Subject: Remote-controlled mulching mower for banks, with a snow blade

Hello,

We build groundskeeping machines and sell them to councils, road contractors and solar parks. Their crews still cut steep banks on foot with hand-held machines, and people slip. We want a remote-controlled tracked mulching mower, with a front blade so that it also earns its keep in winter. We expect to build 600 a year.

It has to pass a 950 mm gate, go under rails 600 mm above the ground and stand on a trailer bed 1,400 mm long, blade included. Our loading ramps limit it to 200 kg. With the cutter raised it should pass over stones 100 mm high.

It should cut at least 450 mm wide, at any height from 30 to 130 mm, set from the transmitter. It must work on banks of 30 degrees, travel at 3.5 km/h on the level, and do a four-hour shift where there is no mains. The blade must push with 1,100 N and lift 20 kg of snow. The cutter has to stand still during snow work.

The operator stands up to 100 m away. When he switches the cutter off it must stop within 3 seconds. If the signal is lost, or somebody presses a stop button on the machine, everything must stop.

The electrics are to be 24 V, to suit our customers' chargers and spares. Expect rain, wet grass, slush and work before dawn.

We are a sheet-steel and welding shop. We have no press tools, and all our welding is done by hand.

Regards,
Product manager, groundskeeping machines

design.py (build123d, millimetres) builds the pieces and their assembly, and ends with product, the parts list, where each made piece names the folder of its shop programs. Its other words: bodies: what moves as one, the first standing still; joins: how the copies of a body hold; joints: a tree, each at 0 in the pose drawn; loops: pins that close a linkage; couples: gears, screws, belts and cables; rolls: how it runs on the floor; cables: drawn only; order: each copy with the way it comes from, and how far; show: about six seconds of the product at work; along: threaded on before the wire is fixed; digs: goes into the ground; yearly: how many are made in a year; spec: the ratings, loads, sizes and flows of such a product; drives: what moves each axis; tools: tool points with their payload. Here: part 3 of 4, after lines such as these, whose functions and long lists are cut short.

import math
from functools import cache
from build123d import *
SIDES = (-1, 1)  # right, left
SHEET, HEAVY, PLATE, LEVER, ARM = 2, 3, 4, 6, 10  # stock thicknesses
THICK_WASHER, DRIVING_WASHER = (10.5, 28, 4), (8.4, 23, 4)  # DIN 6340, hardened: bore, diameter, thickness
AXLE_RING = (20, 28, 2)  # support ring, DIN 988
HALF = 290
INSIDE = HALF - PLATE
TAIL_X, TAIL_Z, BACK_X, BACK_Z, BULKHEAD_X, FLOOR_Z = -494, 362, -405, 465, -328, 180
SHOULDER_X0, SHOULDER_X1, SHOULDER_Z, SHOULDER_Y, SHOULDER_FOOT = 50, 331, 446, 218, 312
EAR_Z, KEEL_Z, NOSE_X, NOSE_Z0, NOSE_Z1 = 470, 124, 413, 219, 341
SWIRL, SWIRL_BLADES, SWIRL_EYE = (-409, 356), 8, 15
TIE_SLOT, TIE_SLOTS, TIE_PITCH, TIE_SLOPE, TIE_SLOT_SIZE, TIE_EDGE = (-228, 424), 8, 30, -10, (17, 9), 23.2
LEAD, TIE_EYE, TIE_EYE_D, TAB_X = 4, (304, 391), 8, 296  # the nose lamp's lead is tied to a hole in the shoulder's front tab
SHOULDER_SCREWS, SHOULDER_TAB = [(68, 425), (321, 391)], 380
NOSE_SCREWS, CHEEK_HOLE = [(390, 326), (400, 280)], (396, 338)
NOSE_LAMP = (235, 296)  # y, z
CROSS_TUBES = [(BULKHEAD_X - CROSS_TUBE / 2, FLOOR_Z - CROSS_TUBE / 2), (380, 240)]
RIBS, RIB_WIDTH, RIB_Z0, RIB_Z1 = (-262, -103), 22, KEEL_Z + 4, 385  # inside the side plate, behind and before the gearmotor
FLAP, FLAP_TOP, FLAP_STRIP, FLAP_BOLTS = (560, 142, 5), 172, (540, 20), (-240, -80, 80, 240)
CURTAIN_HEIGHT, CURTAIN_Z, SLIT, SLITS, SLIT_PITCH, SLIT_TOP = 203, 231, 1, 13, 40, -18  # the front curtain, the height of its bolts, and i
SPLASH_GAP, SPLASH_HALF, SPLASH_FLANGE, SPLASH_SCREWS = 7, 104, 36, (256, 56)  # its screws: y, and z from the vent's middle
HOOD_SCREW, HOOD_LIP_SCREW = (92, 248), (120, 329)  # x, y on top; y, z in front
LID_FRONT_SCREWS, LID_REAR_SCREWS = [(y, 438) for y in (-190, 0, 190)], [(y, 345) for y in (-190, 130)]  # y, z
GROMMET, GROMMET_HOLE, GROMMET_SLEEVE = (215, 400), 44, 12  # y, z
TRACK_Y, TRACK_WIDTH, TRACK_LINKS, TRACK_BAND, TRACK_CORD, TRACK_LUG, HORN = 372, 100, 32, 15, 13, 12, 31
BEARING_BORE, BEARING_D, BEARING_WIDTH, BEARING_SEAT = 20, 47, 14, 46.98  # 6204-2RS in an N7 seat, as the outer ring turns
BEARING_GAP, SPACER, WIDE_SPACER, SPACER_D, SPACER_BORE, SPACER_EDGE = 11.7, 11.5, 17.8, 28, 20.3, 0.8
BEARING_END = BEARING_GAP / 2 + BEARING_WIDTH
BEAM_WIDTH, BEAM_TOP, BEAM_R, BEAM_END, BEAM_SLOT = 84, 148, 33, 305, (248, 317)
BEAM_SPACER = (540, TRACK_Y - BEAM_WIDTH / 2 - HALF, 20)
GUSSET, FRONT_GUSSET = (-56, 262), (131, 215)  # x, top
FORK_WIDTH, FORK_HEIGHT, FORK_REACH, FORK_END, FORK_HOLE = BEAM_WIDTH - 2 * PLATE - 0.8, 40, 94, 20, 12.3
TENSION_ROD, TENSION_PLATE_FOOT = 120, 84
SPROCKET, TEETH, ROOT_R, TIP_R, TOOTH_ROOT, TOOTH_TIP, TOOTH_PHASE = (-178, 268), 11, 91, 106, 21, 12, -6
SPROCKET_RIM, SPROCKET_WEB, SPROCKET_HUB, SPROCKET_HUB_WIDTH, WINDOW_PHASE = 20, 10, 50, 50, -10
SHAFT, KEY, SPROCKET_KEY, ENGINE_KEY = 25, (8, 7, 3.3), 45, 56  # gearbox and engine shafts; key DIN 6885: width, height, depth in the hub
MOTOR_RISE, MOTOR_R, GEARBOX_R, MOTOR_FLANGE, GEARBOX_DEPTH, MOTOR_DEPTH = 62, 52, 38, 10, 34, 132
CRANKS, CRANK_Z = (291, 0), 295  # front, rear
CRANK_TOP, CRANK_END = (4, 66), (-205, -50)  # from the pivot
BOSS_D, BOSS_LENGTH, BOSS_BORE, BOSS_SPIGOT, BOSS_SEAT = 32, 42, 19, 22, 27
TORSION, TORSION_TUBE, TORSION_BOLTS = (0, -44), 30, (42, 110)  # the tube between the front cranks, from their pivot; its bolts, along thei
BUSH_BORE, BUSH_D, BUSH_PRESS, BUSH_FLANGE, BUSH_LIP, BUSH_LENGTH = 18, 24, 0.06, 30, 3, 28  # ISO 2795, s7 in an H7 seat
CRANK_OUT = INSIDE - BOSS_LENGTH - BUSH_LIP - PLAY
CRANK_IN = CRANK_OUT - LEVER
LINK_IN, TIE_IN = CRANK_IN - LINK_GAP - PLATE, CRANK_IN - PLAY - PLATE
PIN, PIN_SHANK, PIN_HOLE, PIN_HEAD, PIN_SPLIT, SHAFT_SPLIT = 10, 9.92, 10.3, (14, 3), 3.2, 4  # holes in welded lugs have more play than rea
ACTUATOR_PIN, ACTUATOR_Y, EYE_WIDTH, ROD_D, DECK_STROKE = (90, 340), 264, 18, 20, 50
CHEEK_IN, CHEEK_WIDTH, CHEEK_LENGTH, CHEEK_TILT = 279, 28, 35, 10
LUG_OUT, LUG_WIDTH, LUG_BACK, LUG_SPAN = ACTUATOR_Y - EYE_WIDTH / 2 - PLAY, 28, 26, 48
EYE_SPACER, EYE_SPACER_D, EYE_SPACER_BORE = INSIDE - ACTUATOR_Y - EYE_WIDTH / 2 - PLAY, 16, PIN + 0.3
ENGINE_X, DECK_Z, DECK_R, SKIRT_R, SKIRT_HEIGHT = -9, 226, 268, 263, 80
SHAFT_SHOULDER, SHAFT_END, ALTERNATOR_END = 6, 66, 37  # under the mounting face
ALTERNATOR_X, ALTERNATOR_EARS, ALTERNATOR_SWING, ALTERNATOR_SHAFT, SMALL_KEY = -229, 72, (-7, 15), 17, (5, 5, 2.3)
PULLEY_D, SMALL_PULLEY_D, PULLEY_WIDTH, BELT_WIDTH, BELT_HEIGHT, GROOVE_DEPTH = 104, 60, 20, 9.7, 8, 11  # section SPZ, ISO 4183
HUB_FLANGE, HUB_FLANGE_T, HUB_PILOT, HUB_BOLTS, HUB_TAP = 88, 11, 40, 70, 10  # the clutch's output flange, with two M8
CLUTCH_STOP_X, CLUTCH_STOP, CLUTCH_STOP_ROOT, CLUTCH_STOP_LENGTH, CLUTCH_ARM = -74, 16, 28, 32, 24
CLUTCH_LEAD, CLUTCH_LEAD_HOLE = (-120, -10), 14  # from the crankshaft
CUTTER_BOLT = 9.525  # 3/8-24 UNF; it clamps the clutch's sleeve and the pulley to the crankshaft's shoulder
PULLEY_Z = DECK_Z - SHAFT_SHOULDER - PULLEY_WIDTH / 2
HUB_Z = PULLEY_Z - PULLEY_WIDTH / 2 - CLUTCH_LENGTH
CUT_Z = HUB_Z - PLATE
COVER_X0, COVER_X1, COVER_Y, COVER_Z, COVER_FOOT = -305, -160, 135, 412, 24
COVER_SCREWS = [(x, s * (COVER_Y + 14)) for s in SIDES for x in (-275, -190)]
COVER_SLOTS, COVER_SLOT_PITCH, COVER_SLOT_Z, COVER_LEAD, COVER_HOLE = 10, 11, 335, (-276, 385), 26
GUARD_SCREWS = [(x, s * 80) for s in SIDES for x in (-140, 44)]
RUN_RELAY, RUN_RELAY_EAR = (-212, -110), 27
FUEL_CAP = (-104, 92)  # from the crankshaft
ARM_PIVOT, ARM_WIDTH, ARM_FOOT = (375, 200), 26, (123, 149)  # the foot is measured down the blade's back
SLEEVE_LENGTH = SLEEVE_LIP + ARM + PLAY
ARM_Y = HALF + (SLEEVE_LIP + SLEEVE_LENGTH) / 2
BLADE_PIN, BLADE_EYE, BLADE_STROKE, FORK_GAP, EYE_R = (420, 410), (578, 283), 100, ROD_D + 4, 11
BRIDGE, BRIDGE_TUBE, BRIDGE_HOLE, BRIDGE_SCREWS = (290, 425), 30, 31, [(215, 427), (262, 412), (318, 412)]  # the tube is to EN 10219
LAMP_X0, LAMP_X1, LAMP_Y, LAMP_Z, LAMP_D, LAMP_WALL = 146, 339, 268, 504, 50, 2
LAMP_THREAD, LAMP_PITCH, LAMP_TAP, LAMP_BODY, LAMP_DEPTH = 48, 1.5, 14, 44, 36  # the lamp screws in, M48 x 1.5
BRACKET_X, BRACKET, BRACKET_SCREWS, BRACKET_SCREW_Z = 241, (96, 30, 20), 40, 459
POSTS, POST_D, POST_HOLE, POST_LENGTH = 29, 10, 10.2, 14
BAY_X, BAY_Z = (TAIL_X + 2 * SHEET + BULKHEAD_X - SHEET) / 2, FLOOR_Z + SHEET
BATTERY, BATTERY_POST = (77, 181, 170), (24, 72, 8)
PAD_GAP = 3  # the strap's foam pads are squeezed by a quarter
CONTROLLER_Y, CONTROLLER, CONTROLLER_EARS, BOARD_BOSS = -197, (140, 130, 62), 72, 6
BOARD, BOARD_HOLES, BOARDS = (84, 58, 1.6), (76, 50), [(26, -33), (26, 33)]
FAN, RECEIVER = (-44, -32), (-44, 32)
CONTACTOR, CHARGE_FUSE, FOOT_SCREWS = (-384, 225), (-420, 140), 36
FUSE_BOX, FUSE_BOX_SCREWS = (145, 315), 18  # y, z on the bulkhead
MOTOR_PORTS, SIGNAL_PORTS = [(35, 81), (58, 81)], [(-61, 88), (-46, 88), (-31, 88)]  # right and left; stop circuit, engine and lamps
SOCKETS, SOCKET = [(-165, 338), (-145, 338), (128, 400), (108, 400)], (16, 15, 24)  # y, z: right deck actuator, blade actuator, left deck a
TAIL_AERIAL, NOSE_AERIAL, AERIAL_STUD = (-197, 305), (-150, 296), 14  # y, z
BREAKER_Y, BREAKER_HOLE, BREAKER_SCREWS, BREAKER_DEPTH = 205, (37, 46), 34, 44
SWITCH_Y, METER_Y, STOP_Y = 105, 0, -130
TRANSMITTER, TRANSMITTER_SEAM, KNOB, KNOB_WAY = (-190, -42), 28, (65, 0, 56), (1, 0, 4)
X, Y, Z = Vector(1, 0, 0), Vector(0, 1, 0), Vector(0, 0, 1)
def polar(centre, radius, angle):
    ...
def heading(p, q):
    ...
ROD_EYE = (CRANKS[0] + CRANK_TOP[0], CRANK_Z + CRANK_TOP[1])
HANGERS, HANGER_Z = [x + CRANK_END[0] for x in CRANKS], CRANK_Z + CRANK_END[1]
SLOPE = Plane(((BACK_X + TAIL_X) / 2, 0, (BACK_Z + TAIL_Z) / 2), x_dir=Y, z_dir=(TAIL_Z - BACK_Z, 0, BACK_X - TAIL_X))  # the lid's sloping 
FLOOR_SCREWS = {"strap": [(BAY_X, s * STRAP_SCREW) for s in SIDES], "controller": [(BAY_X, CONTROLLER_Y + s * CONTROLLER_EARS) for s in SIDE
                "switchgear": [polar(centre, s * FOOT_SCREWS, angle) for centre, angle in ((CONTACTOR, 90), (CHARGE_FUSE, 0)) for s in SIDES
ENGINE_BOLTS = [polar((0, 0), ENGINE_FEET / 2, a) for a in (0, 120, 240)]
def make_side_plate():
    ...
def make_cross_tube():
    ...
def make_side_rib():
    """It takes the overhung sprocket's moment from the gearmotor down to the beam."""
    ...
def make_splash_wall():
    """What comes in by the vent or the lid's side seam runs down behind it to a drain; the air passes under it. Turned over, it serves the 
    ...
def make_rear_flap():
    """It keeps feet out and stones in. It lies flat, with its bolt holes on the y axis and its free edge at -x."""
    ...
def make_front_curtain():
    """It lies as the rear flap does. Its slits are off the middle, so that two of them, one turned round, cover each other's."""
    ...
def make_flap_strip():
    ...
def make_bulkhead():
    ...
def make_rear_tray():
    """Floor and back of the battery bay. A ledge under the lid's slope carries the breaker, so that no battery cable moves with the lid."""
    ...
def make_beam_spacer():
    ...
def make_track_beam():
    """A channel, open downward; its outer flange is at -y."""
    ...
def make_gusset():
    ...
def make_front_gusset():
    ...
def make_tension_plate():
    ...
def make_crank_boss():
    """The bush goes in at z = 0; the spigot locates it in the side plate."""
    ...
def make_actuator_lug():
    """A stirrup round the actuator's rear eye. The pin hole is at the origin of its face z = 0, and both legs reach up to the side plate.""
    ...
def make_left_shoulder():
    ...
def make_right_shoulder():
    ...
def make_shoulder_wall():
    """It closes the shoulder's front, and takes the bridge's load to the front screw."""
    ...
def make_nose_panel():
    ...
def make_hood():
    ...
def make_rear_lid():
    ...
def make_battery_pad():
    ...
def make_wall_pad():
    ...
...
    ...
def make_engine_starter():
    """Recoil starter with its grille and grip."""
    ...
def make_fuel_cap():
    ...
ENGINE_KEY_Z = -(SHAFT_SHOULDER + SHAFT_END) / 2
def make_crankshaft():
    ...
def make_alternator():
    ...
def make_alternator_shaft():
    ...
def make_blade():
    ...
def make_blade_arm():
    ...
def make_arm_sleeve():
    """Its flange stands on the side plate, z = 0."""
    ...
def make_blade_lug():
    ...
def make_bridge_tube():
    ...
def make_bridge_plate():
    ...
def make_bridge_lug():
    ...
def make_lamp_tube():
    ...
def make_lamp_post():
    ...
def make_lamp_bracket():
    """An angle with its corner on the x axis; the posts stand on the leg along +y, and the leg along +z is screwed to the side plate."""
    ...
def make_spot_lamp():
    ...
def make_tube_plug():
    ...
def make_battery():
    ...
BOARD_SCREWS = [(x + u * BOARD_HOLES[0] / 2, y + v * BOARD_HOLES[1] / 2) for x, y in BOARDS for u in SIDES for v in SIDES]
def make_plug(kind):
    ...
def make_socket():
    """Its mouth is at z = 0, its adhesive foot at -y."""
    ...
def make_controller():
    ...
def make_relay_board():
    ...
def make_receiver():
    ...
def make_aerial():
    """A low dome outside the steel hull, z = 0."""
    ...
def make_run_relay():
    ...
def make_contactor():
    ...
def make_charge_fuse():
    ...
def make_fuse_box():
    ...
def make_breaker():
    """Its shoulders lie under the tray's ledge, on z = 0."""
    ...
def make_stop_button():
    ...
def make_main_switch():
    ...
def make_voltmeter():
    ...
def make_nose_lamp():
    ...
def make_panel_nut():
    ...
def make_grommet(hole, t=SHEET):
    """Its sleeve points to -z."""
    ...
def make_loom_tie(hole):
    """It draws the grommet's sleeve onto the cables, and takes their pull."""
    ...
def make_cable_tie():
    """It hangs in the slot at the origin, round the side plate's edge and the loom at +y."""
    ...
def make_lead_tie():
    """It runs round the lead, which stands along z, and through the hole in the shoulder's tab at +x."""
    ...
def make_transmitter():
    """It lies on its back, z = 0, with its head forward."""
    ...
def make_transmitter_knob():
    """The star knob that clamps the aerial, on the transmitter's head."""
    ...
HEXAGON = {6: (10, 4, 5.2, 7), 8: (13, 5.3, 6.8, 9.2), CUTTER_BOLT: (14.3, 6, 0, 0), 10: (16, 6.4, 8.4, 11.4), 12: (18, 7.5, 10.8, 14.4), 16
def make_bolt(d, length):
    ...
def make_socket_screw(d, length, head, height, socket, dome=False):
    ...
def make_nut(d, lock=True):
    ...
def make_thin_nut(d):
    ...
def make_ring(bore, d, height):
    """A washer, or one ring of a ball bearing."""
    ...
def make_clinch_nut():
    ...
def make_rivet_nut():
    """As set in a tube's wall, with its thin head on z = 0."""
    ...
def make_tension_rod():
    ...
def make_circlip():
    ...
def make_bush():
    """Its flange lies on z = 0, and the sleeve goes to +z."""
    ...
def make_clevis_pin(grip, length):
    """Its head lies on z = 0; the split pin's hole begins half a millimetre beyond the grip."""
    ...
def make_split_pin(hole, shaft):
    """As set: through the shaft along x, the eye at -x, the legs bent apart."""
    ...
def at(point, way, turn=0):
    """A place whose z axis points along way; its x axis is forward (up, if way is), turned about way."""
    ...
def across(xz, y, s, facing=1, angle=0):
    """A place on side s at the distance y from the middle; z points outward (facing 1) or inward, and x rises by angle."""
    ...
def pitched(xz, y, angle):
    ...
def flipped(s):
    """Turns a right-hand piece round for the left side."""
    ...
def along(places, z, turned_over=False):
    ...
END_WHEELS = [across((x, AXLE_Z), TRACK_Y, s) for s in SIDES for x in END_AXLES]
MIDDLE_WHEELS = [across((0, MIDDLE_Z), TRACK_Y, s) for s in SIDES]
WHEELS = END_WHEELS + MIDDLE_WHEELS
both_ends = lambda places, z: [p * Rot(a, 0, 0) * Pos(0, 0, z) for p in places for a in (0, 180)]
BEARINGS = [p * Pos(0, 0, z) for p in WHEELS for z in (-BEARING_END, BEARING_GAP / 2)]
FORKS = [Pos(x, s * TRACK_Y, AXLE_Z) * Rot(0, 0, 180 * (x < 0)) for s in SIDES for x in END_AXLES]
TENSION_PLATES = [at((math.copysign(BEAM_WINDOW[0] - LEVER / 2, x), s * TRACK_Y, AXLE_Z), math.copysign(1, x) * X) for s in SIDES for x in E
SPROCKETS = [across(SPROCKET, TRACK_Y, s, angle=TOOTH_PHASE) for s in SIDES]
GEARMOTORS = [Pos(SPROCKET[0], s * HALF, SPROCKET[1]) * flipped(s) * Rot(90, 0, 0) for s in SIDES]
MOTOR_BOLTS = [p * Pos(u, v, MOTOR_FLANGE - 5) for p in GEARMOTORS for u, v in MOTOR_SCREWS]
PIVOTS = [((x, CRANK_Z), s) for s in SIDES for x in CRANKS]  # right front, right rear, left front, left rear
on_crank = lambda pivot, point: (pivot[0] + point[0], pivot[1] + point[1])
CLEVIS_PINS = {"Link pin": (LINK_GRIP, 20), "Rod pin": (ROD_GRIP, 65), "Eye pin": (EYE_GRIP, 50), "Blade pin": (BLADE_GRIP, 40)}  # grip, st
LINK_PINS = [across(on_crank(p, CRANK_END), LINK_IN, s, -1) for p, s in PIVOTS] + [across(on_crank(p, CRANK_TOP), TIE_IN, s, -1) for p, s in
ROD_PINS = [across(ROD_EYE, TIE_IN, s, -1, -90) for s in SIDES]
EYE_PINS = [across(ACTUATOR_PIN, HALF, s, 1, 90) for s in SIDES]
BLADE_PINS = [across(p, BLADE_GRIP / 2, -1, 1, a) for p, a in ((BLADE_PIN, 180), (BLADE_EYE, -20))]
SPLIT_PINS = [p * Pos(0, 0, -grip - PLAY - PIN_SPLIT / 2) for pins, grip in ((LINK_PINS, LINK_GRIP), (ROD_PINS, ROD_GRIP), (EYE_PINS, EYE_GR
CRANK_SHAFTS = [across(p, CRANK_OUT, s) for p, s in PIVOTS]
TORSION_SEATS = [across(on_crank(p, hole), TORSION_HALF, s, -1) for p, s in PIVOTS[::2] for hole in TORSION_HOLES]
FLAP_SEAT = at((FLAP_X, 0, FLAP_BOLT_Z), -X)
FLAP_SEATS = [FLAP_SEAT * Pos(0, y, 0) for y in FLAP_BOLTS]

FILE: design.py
CURTAIN_SEAT = at((NOSE_X, 0, CURTAIN_Z), X)
CURTAIN_SEATS = [CURTAIN_SEAT * Pos(0, y, 0) for y in FLAP_BOLTS]
DECK_ACTUATORS = [pitched(ACTUATOR_PIN, s * ACTUATOR_Y, heading(ACTUATOR_PIN, ROD_EYE)) for s in SIDES]
BLADE_ACTUATORS = [pitched(BLADE_PIN, 0, heading(BLADE_PIN, BLADE_EYE))]
ENGINE, ALTERNATOR = Pos(ENGINE_X, 0, DECK_Z), Pos(ALTERNATOR_X, 0, DECK_Z)
DECK_BOLTS = [at((x, y, DECK_Z - PLATE), -Z) for x, y in [(ENGINE_X + u, v) for u, v in ENGINE_BOLTS] + [(ALTERNATOR_X, s * ALTERNATOR_EARS) for s in SIDES]]
CLUTCH = Pos(ENGINE_X, 0, HUB_Z)
CLUTCH_PLUG, DECK_GROMMET = CLUTCH * Location(CLUTCH_MOUTH), ENGINE * at((*CLUTCH_LEAD, -PLATE / 2), -Z)
CUTTER_BOLTS = [at((ENGINE_X + s * HUB_BOLTS / 2, 0, CUT_Z), -Z) for s in SIDES]
ALTERNATOR_NUT = at((ALTERNATOR_X, 0, PULLEY_Z - PULLEY_WIDTH / 2), -Z)
ARM_BOLTS = [across(ARM_PIVOT, HALF + SLEEVE_LENGTH, s) for s in SIDES]
NOSE_BOLTS = [across(p, HALF + SHEET, s) for s in SIDES for p in NOSE_SCREWS]
LAMP_BOLTS = [across((BRACKET_X + u * BRACKET_SCREWS, BRACKET_SCREW_Z), HALF, s) for s in SIDES for u in SIDES]
SHOULDER_BOLTS = [across(p, HALF, s) for s in SIDES for p in SHOULDER_SCREWS]
BRIDGE_BOLTS = [across(p, SHOULDER_Y - PLATE, s, -1) for s in SIDES for p in BRIDGE_SCREWS]
CAP_SCREWS = SHOULDER_BOLTS + BRIDGE_BOLTS
# Button screws by what they hold: the place of each head, and the sheet that has its clinch nut.
BUTTONS = {"lid front": [(at((BULKHEAD_X + SHEET, y, z), X), "Bulkhead-1") for y, z in LID_FRONT_SCREWS],
           "lid rear": [(at((TAIL_X, y, z), -X), "Rear tray-1") for y, z in LID_REAR_SCREWS],
           **{name: [(Pos(x, y, BAY_Z + SHEET), "Rear tray-1") for x, y in places] for name, places in FLOOR_SCREWS.items()},
           "splash": [(at((BULKHEAD_X, s * SPLASH_SCREWS[0], SWIRL[1] + v * SPLASH_SCREWS[1]), X), f"Splash wall-{k}") for k, s in enumerate(SIDES, 1) for v in SIDES],
           "hood lip": [(at((NOSE_X + SHEET, s * HOOD_LIP_SCREW[0], HOOD_LIP_SCREW[1]), X), "Nose panel-1") for s in SIDES],
           "hood top": [(Pos(HOOD_SCREW[0], s * HOOD_SCREW[1], SHOULDER_Z + SHEET), name) for s, name in zip(SIDES, ("Right shoulder-1", "Left shoulder-1"))],
           "cover": [(Pos(x, y, DECK_Z + SHEET), "Deck plate-1") for x, y in COVER_SCREWS],
           "relay": [(Pos(*polar(RUN_RELAY, RUN_RELAY_EAR, 0), DECK_Z + SHEET), "Deck plate-1")],
           "guard": [(at((ENGINE_X + x, y, DECK_Z - PLATE - SHEET), -Z), "Deck plate-1") for x, y in GUARD_SCREWS]}
BUTTON_SCREWS = [screw for screws in BUTTONS.values() for screw in screws]
NUT_SHEETS = {"Right shoulder-1": HEAVY, "Left shoulder-1": HEAVY, "Deck plate-1": PLATE}
CLINCH_NUTS = [(along([p], -SHEET - NUT_SHEETS.get(sheet, SHEET), True)[0], sheet) for p, sheet in BUTTON_SCREWS] + [
    (p, "Left shoulder-1" if p.position.Y > 0 else "Right shoulder-1") for p in along(CAP_SCREWS, -PLATE - HEAVY, True)] + [
    (p, "Nose panel-1") for p in along(CURTAIN_SEATS, -SHEET, True)]
CONTROLLER_AT = Pos(BAY_X, CONTROLLER_Y, BAY_Z)
BOARDS_AT = [CONTROLLER_AT * Pos(x, y, CONTROLLER[2] + BOARD_BOSS) for x, y in BOARDS]
BATTERIES = [Pos(BAY_X, 0, BAY_Z) * Rot(0, 0, a) * Pos(BATTERY[0] / 2, 0, 0) for a in (0, 180)]
WALL_PADS = [at((BAY_X + s * (BATTERY[0] + PAD_GAP), 0, BAY_Z + BATTERY[2] / 2), -s * X) for s in SIDES]
BATTERY_PADS = [at((BAY_X, 0, BAY_Z + BATTERY[2] + PAD_GAP), -Z), *[at((BAY_X, s * (BATTERY[1] / 2 + PAD_GAP), BAY_Z + BATTERY[2] / 2), -s * Y) for s in SIDES]]
CONTACTOR_AT, CHARGE_FUSE_AT, FUSE_BOX_AT = Pos(*CONTACTOR, BAY_Z) * Rot(0, 0, 90), Pos(*CHARGE_FUSE, BAY_Z), at((BULKHEAD_X - SHEET, *FUSE_BOX), -X)
RECEIVER_AT, RUN_RELAY_AT = CONTROLLER_AT * Pos(*RECEIVER, CONTROLLER[2]), Pos(*RUN_RELAY, DECK_Z)
SOCKETS_AT = [Pos(BULKHEAD_X - SHEET - SOCKET[1] / 2, y, z) * Rot(0, 0, 90) for y, z in SOCKETS]
MOTOR_PLUGS, CONTROLLER_PLUGS = ([CONTROLLER_AT * Pos(x, y, CONTROLLER[2]) for x, y in ports] for ports in (MOTOR_PORTS, SIGNAL_PORTS))
AERIALS = [at((TAIL_X + SHEET, *TAIL_AERIAL), -X), at((NOSE_X, *NOSE_AERIAL), X)]
GROMMETS = [at((BULKHEAD_X - SHEET / 2, s * GROMMET[0], GROMMET[1]), X) for s in SIDES]
COVER_GROMMET = at((COVER_LEAD[0], COVER_Y - SHEET / 2, COVER_LEAD[1]), Y)
on_lid = lambda y, v=0, z=0: Location(SLOPE) * Pos(y, v, z)
NOSE_LAMPS = [at((NOSE_X, s * NOSE_LAMP[0], NOSE_LAMP[1]), X) for s in SIDES]
PANEL_UNITS = [on_lid(y) for y in (STOP_Y, METER_Y, SWITCH_Y)] + NOSE_LAMPS
TIES = [pitched(polar(TIE_SLOT, k * TIE_PITCH, TIE_SLOPE), s * HALF, TIE_SLOPE) * flipped(s) for s in SIDES for k in (0, 3, 7)]
LEAD_TIES = [Pos(TAB_X - LEAD / 2, s * (INSIDE - HEAVY / 2), TIE_EYE[1]) for s in SIDES]

if __name__ == "__main__":
    assembly = Compound(children=[
        *[Pos(0, s * (HALF - PLATE / 2), 0) * make_side_plate() for s in SIDES],  # Side plate
        *[Pos(x, 0, z) * make_cross_tube() for x, z in CROSS_TUBES],  # Cross tube
        Pos(BULKHEAD_X, 0, 0) * make_bulkhead(),  # Bulkhead-1
        Pos() * make_rear_tray(),  # Rear tray-1
        *[Pos(0, 0, SWIRL[1]) * Rot(90 + 90 * s, 0, 0) * make_splash_wall() for s in SIDES],  # Splash wall
        *[Pos(x, 0, 0) * flipped(-s) * make_side_rib() for s in SIDES for x in RIBS],  # Side rib
        FLAP_SEAT * make_rear_flap(),  # Rear flap-1

        *[CURTAIN_SEAT * p * make_front_curtain() for p in (Pos(0, 0, 0), Pos(0, 0, 2 * FLAP[2]) * Rot(180, 0, 0))],  # Front curtain
        *[p * make_flap_strip() for p in along([FLAP_SEAT], FLAP[2]) + along([CURTAIN_SEAT], 2 * FLAP[2])],  # Flap strip
        *[p * make_rivet_nut() for p in FLAP_SEATS],  # Rivet nut
        *[p * make_bolt(6, 20) for p in along(FLAP_SEATS, FLAP[2] + HEAVY) + along(CURTAIN_SEATS, 2 * FLAP[2] + HEAVY)],  # Flap bolt
        *[Pos(0, s * (HALF + BEAM_SPACER[1] / 2), BEAM_TOP - BEAM_SPACER[2] / 2) * make_beam_spacer() for s in SIDES],  # Beam spacer
        *[Pos(0, s * TRACK_Y, 0) * flipped(s) * make_track_beam() for s in SIDES],  # Track beam
        *[Pos(GUSSET[0], 0, 0) * flipped(-s) * make_gusset() for s in SIDES],  # Gusset
        *[Pos(FRONT_GUSSET[0], 0, 0) * flipped(-s) * make_front_gusset() for s in SIDES],  # Front gusset
        *[Pos(p.position) * make_tension_plate() for p in TENSION_PLATES],  # Tension plate
        *[across(p, INSIDE - BOSS_LENGTH, s) * make_crank_boss() for p, s in PIVOTS],  # Crank boss
        *[across(p, INSIDE - BOSS_LENGTH, s) * make_bush() for p, s in PIVOTS],  # Bush
        *[across(ACTUATOR_PIN, LUG_OUT, s) * make_actuator_lug() for s in SIDES],  # Actuator lug
        Pos() * make_right_shoulder(),  # Right shoulder-1
        Pos() * make_left_shoulder(),  # Left shoulder-1
        *[Pos(SHOULDER_X1, s * (INSIDE + SHOULDER_Y) / 2, 0) * make_shoulder_wall() for s in SIDES],  # Shoulder wall
        Pos() * make_nose_panel(),  # Nose panel-1
        Pos() * make_hood(),  # Hood-1
        Pos() * make_rear_lid(),  # Rear lid-1
        *[p * make_end_wheel() for p in END_WHEELS],  # End wheel
        *[p * make_middle_wheel() for p in MIDDLE_WHEELS],  # Middle wheel
        *[p * make_ring(29.2, BEARING_D, BEARING_WIDTH) for p in BEARINGS],  # Bearing outer ring
        *[p * make_ring(BEARING_BORE, 28.6, BEARING_WIDTH) for p in BEARINGS],  # Bearing inner ring
        *[p * make_circlip() for p in along(WHEELS, BEARING_END)],  # Circlip
        *[p * make_bearing_spacer() for p in WHEELS],  # Bearing spacer
        *[p * make_wheel_spacer() for p in both_ends(END_WHEELS, BEARING_END + SPACER / 2)],  # Wheel spacer
        *[p * make_wide_spacer() for p in both_ends(MIDDLE_WHEELS, BEARING_END + WIDE_SPACER / 2)],  # Wide spacer
        *[p * make_axle() for p in WHEELS],  # Axle
        *[p * make_ring(*AXLE_RING) for p in both_ends(WHEELS, BEAM_WIDTH / 2)],  # Axle ring
        *[p * make_ring(*THICK_WASHER) for p in both_ends(WHEELS, BEAM_WIDTH / 2 + AXLE_RING[2])],  # Axle washer
        *[p * make_bolt(10, 20) for p in both_ends(WHEELS, BEAM_WIDTH / 2 + AXLE_RING[2] + THICK_WASHER[2])],  # Axle bolt
        *[p * make_fork() for p in FORKS],  # Fork
        *[p * at((LEVER - FORK_REACH, 0, 0), X) * make_tension_rod() for p in FORKS],  # Tension rod
        *[p * make_nut(12, False) for p in along(TENSION_PLATES, LEVER / 2) + along(TENSION_PLATES, LEVER / 2 + HEXAGON[12][2])],  # Tension nut
        *[Pos(0, s * TRACK_Y, 0) * make_track() for s in SIDES],  # Track
        *[p * make_gearmotor() for p in GEARMOTORS],  # Gearmotor
        *[p * make_gearmotor_shaft() for p in SPROCKETS],  # Gearmotor shaft
        *[p * make_socket_screw(8, 20, 13, 8, 6) for p in MOTOR_BOLTS],  # Motor screw
        *[p * make_nut(8) for p in along(MOTOR_BOLTS, 5 - MOTOR_FLANGE - PLATE, True) + along(ARM_BOLTS, -SLEEVE_LENGTH - PLATE, True) + along(TORSION_SEATS, -2 * LEVER, True)],  # Lock nut M8
        *[p * make_key(SHAFT, KEY, SPROCKET_KEY) for p in SPROCKETS],  # Sprocket key
        *[p * make_sprocket() for p in SPROCKETS],  # Sprocket
        *[p * make_ring(17, 30, 3) for p in along(SPROCKETS, SPROCKET_HUB_WIDTH / 2)],  # Sprocket washer
        *[p * make_nut(16) for p in along(SPROCKETS, SPROCKET_HUB_WIDTH / 2 + 3)],  # Sprocket nut
        *[Pos(x, s * (CRANK_IN + LEVER / 2), z) * make_crank() for (x, z), s in PIVOTS],  # Crank
        *[p * make_crank_shaft() for p in CRANK_SHAFTS],  # Crank shaft
        *[p * make_split_pin(SHAFT_SPLIT, BUSH_BORE) for p in along(CRANK_SHAFTS, SHAFT_HOLE)],  # Shaft split pin
        Pos(CRANKS[0] + TORSION[0], 0, CRANK_Z + TORSION[1]) * make_torsion_tube(),  # Torsion tube-1
        *[Pos(CRANKS[0], s * (CRANK_IN - LEVER / 2), CRANK_Z) * make_torsion_plate() for s in SIDES],  # Torsion plate
        *[p * make_bolt(8, 25) for p in TORSION_SEATS],  # Torsion bolt
        *[across(ROD_EYE, CHEEK_IN, s, -1, 90 + CHEEK_TILT) * make_clevis_cheek() for s in SIDES],  # Clevis cheek
        *[Pos(sum(CRANKS) / 2 + CRANK_TOP[0], s * (TIE_IN + PLATE / 2), ROD_EYE[1]) * make_tie_bar() for s in SIDES],  # Tie bar
        *[across(on_crank(p, CRANK_TOP), CRANK_OUT, s) * make_ring(10.5, 20, 2) for p, s in PIVOTS[1::2]],  # Washer M10
        *[p * make_actuator_case("deck") for p in DECK_ACTUATORS],  # Deck actuator
        *[p * make_actuator_tube("deck") for p in DECK_ACTUATORS],  # Deck actuator tube
        *[p * make_actuator_cap("deck") for p in DECK_ACTUATORS],  # Deck actuator cap
        *[p * make_actuator_motor("deck") for p in DECK_ACTUATORS],  # Deck actuator motor
        *[p * boot_seat("deck") * make_actuator_boot() for p in DECK_ACTUATORS],  # Deck actuator boot
        *[p * make_actuator_rod("deck") for p in DECK_ACTUATORS],  # Deck actuator rod
        *[p * Location(q) * make_socket_screw(3, UNIT_SCREW, 5.5, 3, 2.5) for p in DECK_ACTUATORS for q in sum(actuator_screws("deck").values(), [])],  # Deck actuator screw
        *[across(p, y, s) * make_eye_spacer() for p, y in ((ACTUATOR_PIN, INSIDE - EYE_SPACER / 2), (ROD_EYE, CRANK_OUT + EYE_SPACER / 2)) for s in SIDES],  # Eye spacer
        *[p * make_clevis_pin(*CLEVIS_PINS["Link pin"]) for p in LINK_PINS],  # Link pin
        *[p * make_clevis_pin(*CLEVIS_PINS["Rod pin"]) for p in ROD_PINS],  # Rod pin
        *[p * make_clevis_pin(*CLEVIS_PINS["Eye pin"]) for p in EYE_PINS],  # Eye pin
        *[p * make_clevis_pin(*CLEVIS_PINS["Blade pin"]) for p in BLADE_PINS],  # Blade pin
        *[p * make_split_pin(PIN_SPLIT, PIN) for p in SPLIT_PINS],  # Split pin
        ENGINE * make_deck_plate(),  # Deck plate-1
        ENGINE * Pos(0, 0, -PLATE - SKIRT_HEIGHT) * make_deck_skirt(),  # Deck skirt-1
        *[Pos(HANGERS[0], s * (LINK_IN + PLATE / 2), HANGER_Z) * make_hanger() for s in SIDES],  # Hanger
        *[Pos(HANGERS[1], s * (LINK_IN + PLATE / 2), HANGER_Z) * make_rear_hanger() for s in SIDES],  # Rear hanger
        ENGINE * Pos(CLUTCH_STOP_X, 0, -PLATE) * make_clutch_stop(),  # Clutch stop-1
        ENGINE * Pos(0, 0, -PLATE) * make_belt_guard(),  # Belt guard-1
        RUN_RELAY_AT * make_run_relay(),  # Run relay-1
        ENGINE * make_engine(),  # Engine-1
        ENGINE * make_engine_shroud(),  # Engine shroud-1
        ENGINE * make_engine_starter(),  # Engine starter-1
        ENGINE * Pos(*FUEL_CAP, SHROUD_Z1) * make_fuel_cap(),  # Fuel cap-1
        ENGINE * make_crankshaft(),  # Crankshaft-1
        ENGINE * Pos(0, 0, ENGINE_KEY_Z) * make_key(SHAFT, KEY, ENGINE_KEY),  # Engine key-1
        Pos(ENGINE_X, 0, PULLEY_Z) * make_engine_pulley(),  # Engine pulley-1
        CLUTCH * make_clutch_field(),  # Clutch field-1
        CLUTCH * make_clutch_rotor(),  # Clutch rotor-1
        CLUTCH * make_clutch_flange(),  # Clutch flange-1
        CLUTCH_PLUG * make_plug("clutch"),  # Clutch plug-1
        Pos(ENGINE_X, 0, CUT_Z) * make_cutter(),  # Cutter-1
        at((ENGINE_X, 0, CUT_Z), -Z) * make_ring(*THICK_WASHER),  # Cutter washer-1
        at((ENGINE_X, 0, CUT_Z - THICK_WASHER[2]), -Z) * make_bolt(CUTTER_BOLT, 38),  # Cutter bolt-1
        ALTERNATOR * make_alternator(),  # Alternator-1
        ALTERNATOR * make_alternator_shaft(),  # Alternator shaft-1
        Pos(ALTERNATOR_X, 0, PULLEY_Z) * make_key(ALTERNATOR_SHAFT, SMALL_KEY, 14),  # Alternator key-1
        Pos(ALTERNATOR_X, 0, PULLEY_Z) * make_alternator_pulley(),  # Alternator pulley-1
        ALTERNATOR_NUT * make_ring(13, 24, 2.5),  # Pulley washer-1
        ALTERNATOR_NUT * Pos(0, 0, 2.5) * make_thin_nut(12),  # Pulley nut-1
        Pos(ENGINE_X, 0, PULLEY_Z) * make_belt(),  # Belt-1
        *[p * make_ring(8.4, 16, 1.6) for p in DECK_BOLTS + ARM_BOLTS],  # Washer M8
        *[p * make_bolt(8, 20) for p in along(DECK_BOLTS, 1.6)],  # Deck bolt
        *[p * make_ring(*DRIVING_WASHER) for p in CUTTER_BOLTS],  # Driving washer
        *[p * make_bolt(8, 16) for p in along(CUTTER_BOLTS, DRIVING_WASHER[2])],  # Driving bolt
        Pos(0, 0, DECK_Z) * make_alternator_cover(),  # Alternator cover-1
        Pos(*TRANSMITTER, COVER_Z) * make_transmitter(),  # Transmitter-1
        Pos(*TRANSMITTER, COVER_Z) * at(KNOB, KNOB_WAY) * make_transmitter_knob(),  # Transmitter knob-1
        Pos() * make_blade(),  # Blade-1
        *[Pos(0, s * ARM_Y, 0) * make_blade_arm() for s in SIDES],  # Blade arm
        *[Pos(0, s * (FORK_GAP + PLATE) / 2, 0) * make_blade_lug() for s in SIDES],  # Blade lug
        *[p * make_arm_sleeve() for p in along(ARM_BOLTS, -SLEEVE_LENGTH)],  # Arm sleeve
        *[p * make_bolt(8, 30) for p in along(ARM_BOLTS, 1.6)],  # Arm bolt
        Pos(BRIDGE[0], 0, BRIDGE[1]) * make_bridge_tube(),  # Bridge tube-1
        *[Pos(0, s * (SHOULDER_Y - PLATE / 2), 0) * make_bridge_plate() for s in SIDES],  # Bridge plate
        *[Pos(0, s * (FORK_GAP + PLATE) / 2, 0) * make_bridge_lug() for s in SIDES],  # Bridge lug
        *[p * make_actuator_case("blade") for p in BLADE_ACTUATORS],  # Blade actuator
        *[p * make_actuator_tube("blade") for p in BLADE_ACTUATORS],  # Blade actuator tube
        *[p * make_actuator_cap("blade") for p in BLADE_ACTUATORS],  # Blade actuator cap
        *[p * make_actuator_motor("blade") for p in BLADE_ACTUATORS],  # Blade actuator motor
        *[p * boot_seat("blade") * make_actuator_boot() for p in BLADE_ACTUATORS],  # Blade actuator boot
        *[p * make_actuator_rod("blade") for p in BLADE_ACTUATORS],  # Blade actuator rod
        *[p * Location(q) * make_socket_screw(3, UNIT_SCREW, 5.5, 3, 2.5) for p in BLADE_ACTUATORS for q in sum(actuator_screws("blade").values(), [])],  # Blade actuator screw
        *[Pos(0, s * LAMP_Y, LAMP_Z) * make_lamp_tube() for s in SIDES],  # Lamp tube
        *[Pos(BRACKET_X + u * POSTS, s * LAMP_Y, EAR_Z - HEAVY) * make_lamp_post() for s in SIDES for u in SIDES],  # Lamp post
        *[Pos(BRACKET_X, s * INSIDE, EAR_Z) * flipped(s) * Rot(0, 180, 0) * make_lamp_bracket() for s in SIDES],  # Lamp bracket
        *[at((LAMP_X1, s * LAMP_Y, LAMP_Z), X) * make_spot_lamp() for s in SIDES],  # Spot lamp
        *[at((LAMP_X0, s * LAMP_Y, LAMP_Z), -X, 180) * make_tube_plug() for s in SIDES],  # Tube plug
        *[p * make_nose_lamp() for p in NOSE_LAMPS],  # Nose lamp
        *[p * make_battery() for p in BATTERIES],  # Battery
        *[p * make_battery_pad() for p in BATTERY_PADS],  # Battery pad
        *[p * make_wall_pad() for p in WALL_PADS],  # Wall pad
        Pos(BAY_X, 0, BAY_Z) * make_battery_strap(),  # Battery strap-1
        CONTROLLER_AT * make_controller(),  # Controller-1
        *[p * make_relay_board() for p in BOARDS_AT],  # Relay board
        *[CONTROLLER_AT * Pos(x, y, CONTROLLER[2] + BOARD_BOSS + BOARD[2]) * make_socket_screw(3, 6, 5.5, 3, 2.5) for x, y in BOARD_SCREWS],  # Board screw
        RECEIVER_AT * make_receiver(),  # Receiver-1
        *[p * make_aerial() for p in AERIALS],  # Aerial
        *[p * make_socket() for p in SOCKETS_AT],  # Socket
        *[p * make_plug("signal") for p in SOCKETS_AT + CONTROLLER_PLUGS],  # Plug
        *[p * make_plug("motor") for p in MOTOR_PLUGS],  # Motor plug
        CONTACTOR_AT * make_contactor(),  # Contactor-1
        CHARGE_FUSE_AT * make_charge_fuse(),  # Charge fuse-1
        FUSE_BOX_AT * make_fuse_box(),  # Fuse box-1
        *[at((BULKHEAD_X, FUSE_BOX[0], FUSE_BOX[1] + s * FUSE_BOX_SCREWS), X) * make_socket_screw(4, 10, 7.6, 2.2, 2.5, True) for s in SIDES],  # Fuse box screw
        on_lid(BREAKER_Y, 0, -2 * SHEET) * make_breaker(),  # Breaker-1
        *[on_lid(BREAKER_Y, s * BREAKER_SCREWS, -SHEET) * make_socket_screw(4, 10, 7.6, 2.2, 2.5, True) for s in SIDES],  # Breaker screw
        on_lid(STOP_Y) * make_stop_button(),  # Stop button-1
        on_lid(METER_Y) * make_voltmeter(),  # Voltmeter-1
        on_lid(SWITCH_Y) * make_main_switch(),  # Main switch-1
        *[p * make_panel_nut() for p in along(PANEL_UNITS + AERIALS, -SHEET, True)],  # Panel nut
        *[p * make_grommet(GROMMET_HOLE) for p in GROMMETS],  # Grommet
        *[p * make_loom_tie(GROMMET_HOLE) for p in GROMMETS],  # Loom tie
        COVER_GROMMET * make_grommet(COVER_HOLE),  # Cover grommet-1
        COVER_GROMMET * make_loom_tie(COVER_HOLE),  # Cover loom tie-1
        DECK_GROMMET * make_grommet(CLUTCH_LEAD_HOLE, PLATE),  # Deck grommet-1
        DECK_GROMMET * make_loom_tie(CLUTCH_LEAD_HOLE),  # Deck loom tie-1
        *[p * make_cable_tie() for p in TIES],  # Cable tie
        *[p * make_lead_tie() for p in LEAD_TIES],  # Lead tie
        *[p * make_socket_screw(6, 10, 10.5, 3.3, 4, True) for p, _ in BUTTON_SCREWS],  # Button screw
        *[p * make_clinch_nut() for p, _ in CLINCH_NUTS],  # Clinch nut
        *[p * make_ring(6.4, 12, 1.6) for p in CAP_SCREWS + LAMP_BOLTS + NOSE_BOLTS],  # Washer M6
        *[p * make_socket_screw(6, 16, 10, 6, 5) for p in along(CAP_SCREWS, 1.6)],  # Cap screw
        *[p * make_socket_screw(6, 20, 10, 6, 5) for p in along(LAMP_BOLTS, 1.6)],  # Lamp screw
        *[p * make_bolt(6, 16) for p in along(NOSE_BOLTS, 1.6)],  # Nose bolt
        *[p * make_nut(6) for p in along(LAMP_BOLTS, -PLATE - HEAVY, True) + along(NOSE_BOLTS, -PLATE - SHEET, True)],  # Lock nut M6
    ])

# ---------------------------------------------------------------- the product

GREY, BLACK, ZINC = "#aab6c2 paint", "#17191c paint", "zinc steel"
SIDE_NAMES = ("right", "left")
WHEEL_NAMES = [f"{side} {end} wheel" for side in SIDE_NAMES for end in ("rear", "front")] + [f"{side} middle wheel" for side in SIDE_NAMES]
FRONT_CRANKS, REAR_CRANKS = "front cranks", [f"{side} rear crank" for side in SIDE_NAMES]
ACTUATOR_PARTS = ("", " tube", " cap", " motor", " boot")


def named(piece, *numbers):
    return [f"{piece}-{k}" for k in numbers]


def made(finish, *names, material="mild steel S235"):
    return {name: {"folder": name.lower().replace(" ", "_"), "material": material, "finish": finish} for name in names}


def unit(name, finish, grams, **more):
    return {"bought": name, "finish": finish, "grams": grams, **more}


def thread(d, pitch, start, end, male=False):
    return {"male": male, "d": d, "pitch": pitch, "from": list(start), "to": list(end)}


def actuator(kind, model, finishes, grams):
    name, screws = f"{kind.title()} actuator", actuator_screws(kind)
    pieces = {name + part: unit(model, finish, g) for part, finish, g in zip((*ACTUATOR_PARTS, " rod"), finishes, grams)}
    for part, heads in ((" motor", screws["motor"]), (" tube", screws["tube"] + screws["cap"])):
        pieces[name + part]["threads"] = [thread(3, 0.5, p.origin - p.z_dir * UNIT_SCREW / 2, p.origin - p.z_dir * (UNIT_SCREW + 3)) for p in heads]
    return pieces | {name + " screw": unit(model, ZINC, 1, threads=[thread(3, 0.5, (0, 0, 0), (0, 0, -UNIT_SCREW), True)])}


ENGINE_NAME = "petrol engine, four-stroke motor 196 cm3 3.6 kW, vertical shaft, cast-iron flywheel, recoil and electric start, with tank and muffler"
CLUTCH_NAME = "electromagnetic blade clutch-brake 24 V 40 W, clutch 30 N m, spring-applied brake 4 N m, 25 mm keyed bore, sealed bearings, suppressor diode"
GEARMOTOR_NAME = "brushless gear motor 24 V 1000 W, 30:1, with Hall sensors and spring brake"
ALTERNATOR_NAME = "alternator 28 V 50 A with regulator"
TRANSMITTER_NAME = "hand-held radio transmitter 2.4 GHz"
PANEL_THREAD = [thread(22, 1, (0, 0, 0), (0, 0, -14), True)]
PIECES = {
    **made(GREY, "Side plate", "Cross tube", "Bulkhead", "Rear tray", "Beam spacer", "Track beam", "Gusset", "Tension plate", "Crank boss", "Actuator lug", "Right shoulder",
           "Left shoulder", "Shoulder wall", "Nose panel", "Hood", "Rear lid", "Fork", "Crank", "Crank shaft", "Clevis cheek", "Tie bar", "Deck plate", "Deck skirt", "Hanger", "Alternator cover",
           "Bridge tube", "Bridge plate", "Bridge lug", "Lamp tube", "Lamp post", "Lamp bracket", "Battery strap",
           "Front gusset", "Side rib", "Flap strip", "Torsion tube", "Torsion plate", "Rear hanger", "Belt guard", "Clutch stop"),
    **made(BLACK, "Blade", material="structural steel S355"),  # it pushes snow and has no cutting edge
    **made(BLACK, "Blade arm", material="structural steel S355"),  # the pair bears 1060 N from the side, twice what a skid turn gives
    **made(BLACK, "Blade lug", "Splash wall"),
    **made("#2a2d31 paint", "End wheel", "Middle wheel", material="cast steel"),
    **made("#2a2d31 paint", "Sprocket", material="ductile iron"),
    **made(ZINC, "Bearing spacer", "Wheel spacer", "Wide spacer", "Eye spacer", "Arm sleeve"),
    **made(ZINC, "Axle", "Engine pulley", "Alternator pulley", material="steel C45"),
    **made(BLACK, "Cutter", material="alloy steel 42CrMo4"),
    **made("black rubber", "Battery pad", "Wall pad", material="foam"),
    **made("black rubber", "Rear flap", "Front curtain", material="rubber EPDM"),
    **made("green", "Relay board", material="FR4"),
    "Track": unit("rubber track 100 x 60 x 32, steel cords and cores", "#3a3e43 rubber", 8000, material="rubber NR"),
    "Gearmotor": unit(GEARMOTOR_NAME, "aluminium", 6900),
    "Gearmotor shaft": unit(GEARMOTOR_NAME, "steel", 500, threads=[thread(16, 2, (0, 0, SPROCKET_HUB_WIDTH / 2 - 1), (0, 0, SPROCKET_HUB_WIDTH / 2 + 24), True)]),
    **actuator("deck", "linear actuator 24 V 50 W 1500 N, 50 mm stroke, self-locking screw, limit switches",
               ("aluminium", "aluminium", "black plastic", ZINC, "black rubber", "aluminium"), (230, 150, 20, 350, 2, 100)),
    **actuator("blade", "linear actuator 24 V 60 W 2000 N, 100 mm stroke, self-locking screw, limit switches",
               ("#5d6570 paint", "aluminium", "aluminium", "#27394a paint", "black rubber", "aluminium"), (260, 220, 20, 550, 2, 140)),
    "Engine": unit(ENGINE_NAME, "#1d1e20 paint", 11000, threads=[thread(8, 1.25, (x, y, 0), (x, y, 22)) for x, y in ENGINE_BOLTS]),
    "Engine shroud": unit(ENGINE_NAME, "#c8102e plastic", 1100),
    "Engine starter": unit(ENGINE_NAME, "#30343a plastic", 600),
    "Fuel cap": unit(ENGINE_NAME, "black plastic", 40),
    "Crankshaft": unit(ENGINE_NAME, "steel", 500, threads=[thread(CUTTER_BOLT, 1.058, (0, 0, -SHAFT_END), (0, 0, 34 - SHAFT_END))]),
    "Clutch field": unit(CLUTCH_NAME, ZINC, 950), "Clutch rotor": unit(CLUTCH_NAME, ZINC, 430),
    "Clutch flange": unit(CLUTCH_NAME, ZINC, 620, threads=[thread(8, 1.25, (s * HUB_BOLTS / 2, 0, 0), (s * HUB_BOLTS / 2, 0, HUB_TAP)) for s in SIDES]),
    "Clutch plug": unit("sealed keyed plug 2-way 10 A with latch", "black plastic", 5, material="PA6"),
    "Alternator": unit(ALTERNATOR_NAME, "aluminium", 4200, threads=[thread(8, 1.25, (0, s * ALTERNATOR_EARS, 0), (0, s * ALTERNATOR_EARS, 14)) for s in SIDES]),
    "Alternator shaft": unit(ALTERNATOR_NAME, "steel", 200, threads=[thread(12, 1.75, (0, 0, 1 - SHAFT_SHOULDER - PULLEY_WIDTH), (0, 0, -ALTERNATOR_END), True)]),
    "Belt": unit("cogged V-belt XPZ 687", "black rubber", 45, material="rubber CR"),

    "Spot lamp": unit("sealed LED spot lamp 24 V 10 W, M48 x 1.5", "#e09a1e paint", 130, threads=[thread(LAMP_THREAD, LAMP_PITCH, (0, 0, 0), (0, 0, 4 - LAMP_TAP), True)]),
    "Nose lamp": unit("LED marker lamp 24 V 2 W, 22 mm", "chrome", 25, threads=PANEL_THREAD),
    "Tube plug": unit("ribbed tube plug 50 mm", "black rubber", 14, material="rubber EPDM"),
    "Battery": unit("sealed lead-acid battery 12 V 24 Ah", "black plastic", 6800),
    "Controller": unit("dual brushless motor controller 24 V 2 x 80 A with fan, brake and relay outputs", "#d9d9d2 plastic", 900,
                       threads=[thread(3, 0.5, (x, y, CONTROLLER[2] + BOARD_BOSS), (x, y, CONTROLLER[2])) for x, y in BOARD_SCREWS]),
    "Receiver": unit("radio receiver 2.4 GHz 5 V, 8 channels, two aerial sockets, with fail-safe", "black plastic", 15),
    "Aerial": unit("sealed dome aerial 2.4 GHz, 22 mm stud, with coaxial lead", "black plastic", 35, threads=PANEL_THREAD),
    "Run relay": unit("sealed changeover relay 24 V 20 A with socket and bracket", "black plastic", 50),
    "Charge fuse": unit("bolt-down fuse holder with MIDI fuse 32 V 70 A", "black plastic", 60),
    "Socket": unit("keyed socket 6-way 10 A with adhesive foot", "white plastic", 6, material="PA6"),
    "Plug": unit("keyed plug 6-way 10 A with latch", "white plastic", 5, material="PA6"),
    "Motor plug": unit("keyed plug 3 x 90 A and 7 signal pins, with latch", "#e0b020 plastic", 45, material="PA6"),
    "Transmitter": unit(TRANSMITTER_NAME, "white plastic", 440), "Transmitter knob": unit(TRANSMITTER_NAME, "black plastic", 10),
    "Contactor": unit("DC contactor 24 V 200 A", "black plastic", 380),
    "Fuse box": unit("fuse box 32 V with four separate blade fuses 10 A and a negative bus", "black plastic", 90,
                     threads=[thread(4, 0.7, (s * FUSE_BOX_SCREWS, 0, 0), (s * FUSE_BOX_SCREWS, 0, 10)) for s in SIDES]),
    "Breaker": unit("DC circuit breaker 125 A, 2 poles, panel mount", "white plastic", 240,
                    threads=[thread(4, 0.7, (0, s * BREAKER_SCREWS, 0), (0, s * BREAKER_SCREWS, -10)) for s in SIDES]),
    "Stop button": unit("emergency stop switch 22 mm 24 V 10 A, 1 NC, positive opening", "red plastic", 45, threads=PANEL_THREAD),
    "Voltmeter": unit("panel voltmeter 22 mm 24 V", "black plastic", 20, threads=PANEL_THREAD),
    "Main switch": unit("rotary switch 22 mm 24 V 10 A", "black plastic", 40, threads=PANEL_THREAD),
    "Panel nut": unit("panel nut M22 x 1", "black plastic", 3, threads=[thread(22, 1, (0, 0, 0), (0, 0, 8))]),
    "Grommet": unit(f"sleeve grommet for a {GROMMET_HOLE} mm hole", "red rubber", 8, material="rubber EPDM"),
    "Cover grommet": unit("sleeve grommet for a 26 mm hole", "black rubber", 3, material="rubber EPDM"),
    "Deck grommet": unit(f"sleeve grommet for a {CLUTCH_LEAD_HOLE} mm hole in {PLATE} mm plate", "black rubber", 2, material="rubber NBR"),
    **{name: unit("cable tie 3.6 x 200", "black plastic", 1, material="PA6", flexible=True) for name in ("Cable tie", "Lead tie", "Loom tie", "Cover loom tie", "Deck loom tie")},
    **{name: unit("ball bearing 6204-2RS 20 x 47 x 14", "steel", grams) for name, grams in (("Bearing outer ring", 72), ("Bearing inner ring", 34))},
    "Circlip": unit("circlip DIN 472 47 x 1.75", "blackened steel", 6, material="spring steel", flexible=True),
    "Bush": unit("flanged bush ISO 2795 18 x 24 x 28", "bronze", 43, material="sintered bronze"),
    "Sprocket key": unit(f"parallel key DIN 6885 8 x 7 x {SPROCKET_KEY}", "steel", 19), "Engine key": unit(f"parallel key DIN 6885 8 x 7 x {ENGINE_KEY}", "steel", 24),
    "Alternator key": unit("parallel key DIN 6885 5 x 5 x 14", "steel", 3),
    **{name: unit(f"clevis pin DIN 1434 10 x {length}", ZINC, round(0.6 * length + 3)) for name, (_, length) in CLEVIS_PINS.items()},
    "Split pin": unit("split pin ISO 1234 3.2 x 20", ZINC, 1.4, set=True), "Shaft split pin": unit("split pin ISO 1234 4 x 32", ZINC, 3, set=True),
    "Axle washer": unit("hardened washer DIN 6340 10.5", "brass", 17),  # it bridges the beam's slot; its bolt is tightened to 25 N m
    "Rivet nut": unit("blind rivet nut M6, thin head", ZINC, 4, set=True, threads=[thread(6, 1, (0, 0, 0.5), (0, 0, -11))]),
    "Axle ring": unit("support ring DIN 988 20 x 28 x 2", ZINC, 5),
    "Driving bolt": {"bought": "ISO4017 M8x16", "finish": ZINC},  # class 8.8, tightened to 25 N m; in a strike the clutch slips, and spares the crankshaft
    "Driving washer": unit("hardened washer DIN 6340 8.4", "blackened steel", 11),
    "Cutter washer": unit("hardened washer DIN 6340 10.5", "blackened steel", 17),
    "Cutter bolt": unit("hexagon bolt 3/8-24 UNF x 1 1/2", ZINC, 28, threads=[thread(CUTTER_BOLT, 1.058, (0, 0, 0), (0, 0, -38), True)]),
    "Axle bolt": {"bought": "ISO4017 M10x20", "finish": "brass"}, "Nose bolt": {"bought": "ISO4017 M6x16", "finish": "brass"},
    "Tension rod": {"bought": f"ROD M12x{TENSION_ROD}", "finish": "blackened steel"},
    **{name: {"bought": standard, "finish": ZINC} for name, standard in {
        "Tension nut": "ISO4032 M12", "Motor screw": "ISO4762 M8x20", "Lock nut M8": "ISO7040 M8", "Lock nut M6": "ISO7040 M6", "Sprocket washer": "ISO7089 M16",
        "Sprocket nut": "ISO7040 M16", "Pulley washer": "ISO7089 M12", "Pulley nut": "ISO4035 M12", "Washer M10": "ISO7089 M10", "Washer M8": "ISO7089 M8", "Washer M6": "ISO7089 M6",
        "Deck bolt": "ISO4017 M8x20", "Torsion bolt": "ISO4017 M8x25", "Arm bolt": "ISO4017 M8x30", "Flap bolt": "ISO4017 M6x20",
        "Board screw": "ISO4762 M3x6", "Breaker screw": "ISO7380 M4x10", "Fuse box screw": "ISO7380 M4x10",
        "Button screw": "ISO7380 M6x10", "Clinch nut": "CLINCH M6", "Cap screw": "ISO4762 M6x16", "Lamp screw": "ISO4762 M6x20"}.items()},
}

wheel_copy = lambda w: f"End wheel-{w + 1}" if w < 4 else f"Middle wheel-{w - 3}"
pair = lambda piece, k: named(piece, 2 * k + 1, 2 * k + 2)
actuator_case = lambda name, k: [f"{name}{part}-{k}" for part in ACTUATOR_PARTS] + named(f"{name} screw", *range(6 * k - 5, 6 * k + 1))
buttons = lambda *uses: [f"Button screw-{k + 1}" for k, use in enumerate(u for u, screws in BUTTONS.items() for _ in screws) if use in uses]
clinched = lambda sheet, way=None: [f"Clinch nut-{k + 1}" for k, (p, s) in enumerate(CLINCH_NUTS) if s == sheet and (way is None or Plane(p).z_dir.dot(way) > 0.9)]
ENGINE_PARTS = ["Engine-1", "Engine shroud-1", "Engine starter-1", "Fuel cap-1"]
CLUTCH_PARTS = ["Clutch field-1", "Clutch rotor-1", "Clutch flange-1"]
HANGER_COPIES = named("Hanger", 1, 2) + named("Rear hanger", 1, 2)

BODIES = {
    "frame": [],
    **{name: [wheel_copy(w), *pair("Bearing outer ring", w), f"Circlip-{w + 1}"] for w, name in enumerate(WHEEL_NAMES)},
    "deck": ["Deck plate-1", "Deck skirt-1", *HANGER_COPIES, *ENGINE_PARTS, "Alternator-1", "Belt-1", "Belt guard-1", "Run relay-1",
             "Clutch stop-1", "Clutch field-1", "Clutch plug-1", "Deck grommet-1", "Deck loom tie-1",
             "Alternator cover-1", "Cover grommet-1", "Cover loom tie-1", "Transmitter-1", "Transmitter knob-1",
             *named("Deck bolt", 1, 2, 3, 4, 5), *named("Washer M8", 1, 2, 3, 4, 5), *buttons("cover", "relay", "guard"), *clinched("Deck plate-1")],
    FRONT_CRANKS: ["Torsion tube-1", *named("Torsion plate", 1, 2), *named("Torsion bolt", 1, 2, 3, 4), *named("Lock nut M8", 11, 12, 13, 14)],
    "crankshaft": ["Crankshaft-1", "Engine key-1", "Engine pulley-1", "Clutch rotor-1", "Cutter washer-1", "Cutter bolt-1"],
    "cutter": ["Clutch flange-1", "Cutter-1", *named("Driving washer", 1, 2), *named("Driving bolt", 1, 2)],
    "alternator rotor": ["Alternator shaft-1", "Alternator key-1", "Alternator pulley-1", "Pulley washer-1", "Pulley nut-1"],
    "blade": ["Blade-1", *named("Blade arm", 1, 2), *named("Blade lug", 1, 2), "Blade pin-2", "Split pin-12"],
    "blade actuator": actuator_case("Blade actuator", 1), "blade rod": ["Blade actuator rod-1"],
}
JOINS = [[f"Clinch nut-{k + 1}", sheet, "press"] for k, (_, sheet) in enumerate(CLINCH_NUTS)] + [
    ["Bulkhead-1", "Rear tray-1", "weld"], ["Cross tube-1", "Rear tray-1", "weld"], ["Deck skirt-1", "Deck plate-1", "weld"],  # all welds are MIG
    ["Transmitter-1", "Alternator cover-1", "rests"],  # it lies there only while the mower is parked, and is in the operator's hands at work
    ["Receiver-1", "Controller-1", "glue"],  # it sits on foam tape
    ["Wall pad-1", "Rear tray-1", "glue"], ["Wall pad-2", "Bulkhead-1", "glue"], *[[pad, "Battery strap-1", "glue"] for pad in named("Battery pad", 1, 2, 3)],
    *[join for k in (1, 2, 3, 4) for join in ([f"Socket-{k}", "Bulkhead-1", "glue"], [f"Plug-{k}", f"Socket-{k}", "snap"])],
    *[[plug, "Controller-1", "snap"] for plug in named("Plug", 5, 6, 7) + named("Motor plug", 1, 2)], *[[lug, "Deck plate-1", "weld"] for lug in HANGER_COPIES],
    *[[nut, "Cross tube-1", "stake"] for nut in named("Rivet nut", 1, 2, 3, 4)], ["Cover grommet-1", "Alternator cover-1", "snap"], ["Cover loom tie-1", "Cover grommet-1", "tie"],
    ["Clutch stop-1", "Deck plate-1", "weld"], ["Clutch plug-1", "Clutch field-1", "snap"], ["Deck grommet-1", "Deck plate-1", "snap"], ["Deck loom tie-1", "Deck grommet-1", "tie"]]
# Every screw that has no lock nut is set with medium thread locker
JOINTS, LOOPS, COUPLES, DRIVES = [], [], [], []


def hinge(name, on, moves, xz, y, **more):
    JOINTS.append({"name": name, "type": "hinge", "on": on, "moves": moves, "at": [xz[0], y, xz[1]], "axis": [0, 1, 0], **more})


def loop(a, b, xz, y, **more):
    LOOPS.append({"between": [a, b], "at": [xz[0], y, xz[1]], "axis": [0, 1, 0], **more})


def ram(name, case, rod, start, end, y, stroke, by, force=1500):
    way = (Vector(end[0], 0, end[1]) - Vector(start[0], 0, start[1])).normalized()
    hinge(case + " swing", "frame", case, start, y)
    JOINTS.append({"name": name, "type": "slide", "on": case, "moves": rod, "at": [end[0], y, end[1]], "axis": list(way), "range": stroke})
    DRIVES.append({"joint": name, "by": by, "rated": force, "peak": force, "speed": 7, "brake": True})


for w, (name, place) in enumerate(zip(WHEEL_NAMES, WHEELS)):
    hinge(name, "frame", name, (place.position.X, place.position.Z), place.position.Y)
    JOINS += [[ring, wheel_copy(w), "press"] for ring in pair("Bearing outer ring", w)] + [[f"Circlip-{w + 1}", wheel_copy(w), "snap"]]
BUSH_Y = INSIDE - BOSS_LENGTH + BUSH_LENGTH / 2
hinge(FRONT_CRANKS, "frame", FRONT_CRANKS, (CRANKS[0], CRANK_Z), -BUSH_Y)
for i, (s, side) in enumerate(zip(SIDES, SIDE_NAMES)):
    k, plate, front, rear = i + 1, f"Side plate-{i + 1}", FRONT_CRANKS, REAR_CRANKS[i]
    BODIES |= {
        f"{side} sprocket": [f"{piece}-{k}" for piece in ("Gearmotor shaft", "Sprocket key", "Sprocket", "Sprocket washer", "Sprocket nut")],
        **{name: BODIES.get(name, []) + [f"{piece}-{c}" for piece in ("Crank", "Crank shaft", "Shaft split pin", "Link pin", "Split pin")] for name, c in ((front, 2 * i + 1), (rear, 2 * i + 2))},
        f"{side} tie bar": [f"Tie bar-{k}"], f"{side} actuator": actuator_case("Deck actuator", k), f"{side} rod": [f"Deck actuator rod-{k}"]}
    BODIES[front] += [f"Clevis cheek-{k}", f"Rod pin-{k}", f"Split pin-{6 + k}", f"Eye spacer-{2 + k}"]
    BODIES[rear] += [f"Link pin-{4 + k}", f"Washer M10-{k}", f"Split pin-{4 + k}"]
    JOINS += [[copy, plate, "weld"] for copy in ("Cross tube-1", "Cross tube-2", "Bulkhead-1", "Rear tray-1", f"Beam spacer-{k}", f"Actuator lug-{k}", f"Gusset-{k}", f"Front gusset-{k}",
                                                 *pair("Crank boss", i), *pair("Side rib", i))]
    JOINS += [[copy, f"Track beam-{k}", "weld"] for copy in (f"Beam spacer-{k}", f"Gusset-{k}", f"Front gusset-{k}", *pair("Tension plate", i))]
    JOINS += [[a, b, how] for first, second, how in (("Tension rod", "Fork", "weld"), ("Crank shaft", "Crank", "weld"), ("Bush", "Crank boss", "press")) for a, b in zip(pair(first, i), pair(second, i))]
    JOINS += [[post, part, "weld"] for post in pair("Lamp post", i) for part in (f"Lamp tube-{k}", f"Lamp bracket-{k}")]
    JOINS += [[f"Cable tie-{3 * i + t}", plate, "tie"] for t in (1, 2, 3)]
    JOINS += [[f"Clevis cheek-{k}", f"Crank-{2 * i + 1}", "weld"], [f"Blade arm-{k}", "Blade-1", "weld"], [f"Blade lug-{k}", "Blade-1", "weld"],
              [f"Bridge plate-{k}", "Bridge tube-1", "weld"], [f"Bridge lug-{k}", "Bridge tube-1", "weld"],
              [f"Tube plug-{k}", f"Lamp tube-{k}", "press"], [f"Grommet-{k}", "Bulkhead-1", "snap"], [f"Loom tie-{k}", f"Grommet-{k}", "tie"],
              [f"Shoulder wall-{k}", f"{side.title()} shoulder-1", "weld"], [f"Lead tie-{k}", f"{side.title()} shoulder-1", "tie"],
              [f"Torsion plate-{k}", "Torsion tube-1", "weld"]]
    hinge(f"{side} track", "frame", f"{side} sprocket", SPROCKET, s * TRACK_Y)
    DRIVES.append({"joint": f"{side} track", "by": [f"Gearmotor-{k}", f"Gearmotor shaft-{k}"], "rated": 86, "peak": 138, "speed": 600, "brake": True})
    COUPLES += [{"follows": WHEEL_NAMES[w], "drive": f"{side} track", "between": [wheel_copy(w), f"Sprocket-{k}"], "belt": f"Track-{k}"} for w in (2 * i, 2 * i + 1, 4 + i)]
    ram(f"{side} deck lift", f"{side} actuator", f"{side} rod", ACTUATOR_PIN, ROD_EYE, s * ACTUATOR_Y, [-DECK_STROKE, 0], [f"Deck actuator-{k}", f"Deck actuator rod-{k}"])
    hinge(rear, "frame", rear, (CRANKS[1], CRANK_Z), s * BUSH_Y)
    hinge(f"{side} tie bar", front, f"{side} tie bar", ROD_EYE, s * (TIE_IN + PLATE / 2))
    loop(f"{side} rod", front, ROD_EYE, s * ACTUATOR_Y)
    loop(f"{side} tie bar", rear, on_crank((CRANKS[1], CRANK_Z), CRANK_TOP), s * (TIE_IN + PLATE / 2))
    loop("deck", rear, (HANGERS[1], HANGER_Z), s * (LINK_IN + PLATE / 2), type="slot", along=[1, 0, 0])
hinge("deck", FRONT_CRANKS, "deck", (HANGERS[0], HANGER_Z), -LINK_IN - PLATE / 2)
for name, body, x in (("cutter", "crankshaft", ENGINE_X), ("alternator", "alternator rotor", ALTERNATOR_X)):
    JOINTS.append({"name": name, "type": "hinge", "on": "deck", "moves": body, "at": [x, 0, DECK_Z], "axis": [0, 0, -1]})
# With current the clutch holds the cutter to the crankshaft. Without, this joint slips, and the brake holds the cutter while the engine runs on.
JOINTS.append({"name": "clutch", "type": "hinge", "on": "crankshaft", "moves": "cutter", "at": [ENGINE_X, 0, HUB_Z], "axis": [0, 0, -1], "holds_by": CLUTCH_PARTS[1:]})
DRIVES.append({"joint": "cutter", "by": ["Engine-1", "Crankshaft-1"], "rated": 11, "peak": 12, "speed": 18000})
COUPLES.append({"follows": "alternator", "drive": "cutter", "between": ["Alternator pulley-1", "Engine pulley-1"], "belt": "Belt-1"})
hinge("blade", "frame", "blade", ARM_PIVOT, -ARM_Y)
ram("blade lift", "blade actuator", "blade rod", BLADE_PIN, BLADE_EYE, 0, [0, BLADE_STROKE], ["Blade actuator-1", "Blade actuator rod-1"], 2000)
loop("blade rod", "blade", BLADE_EYE, 0)


def put(copies, way=None, travel=30, **how):
    step = {"put": [copies] if isinstance(copies, str) else list(copies), **how}
    return step if way is None else {**step, "from": list(way), "travel": travel}
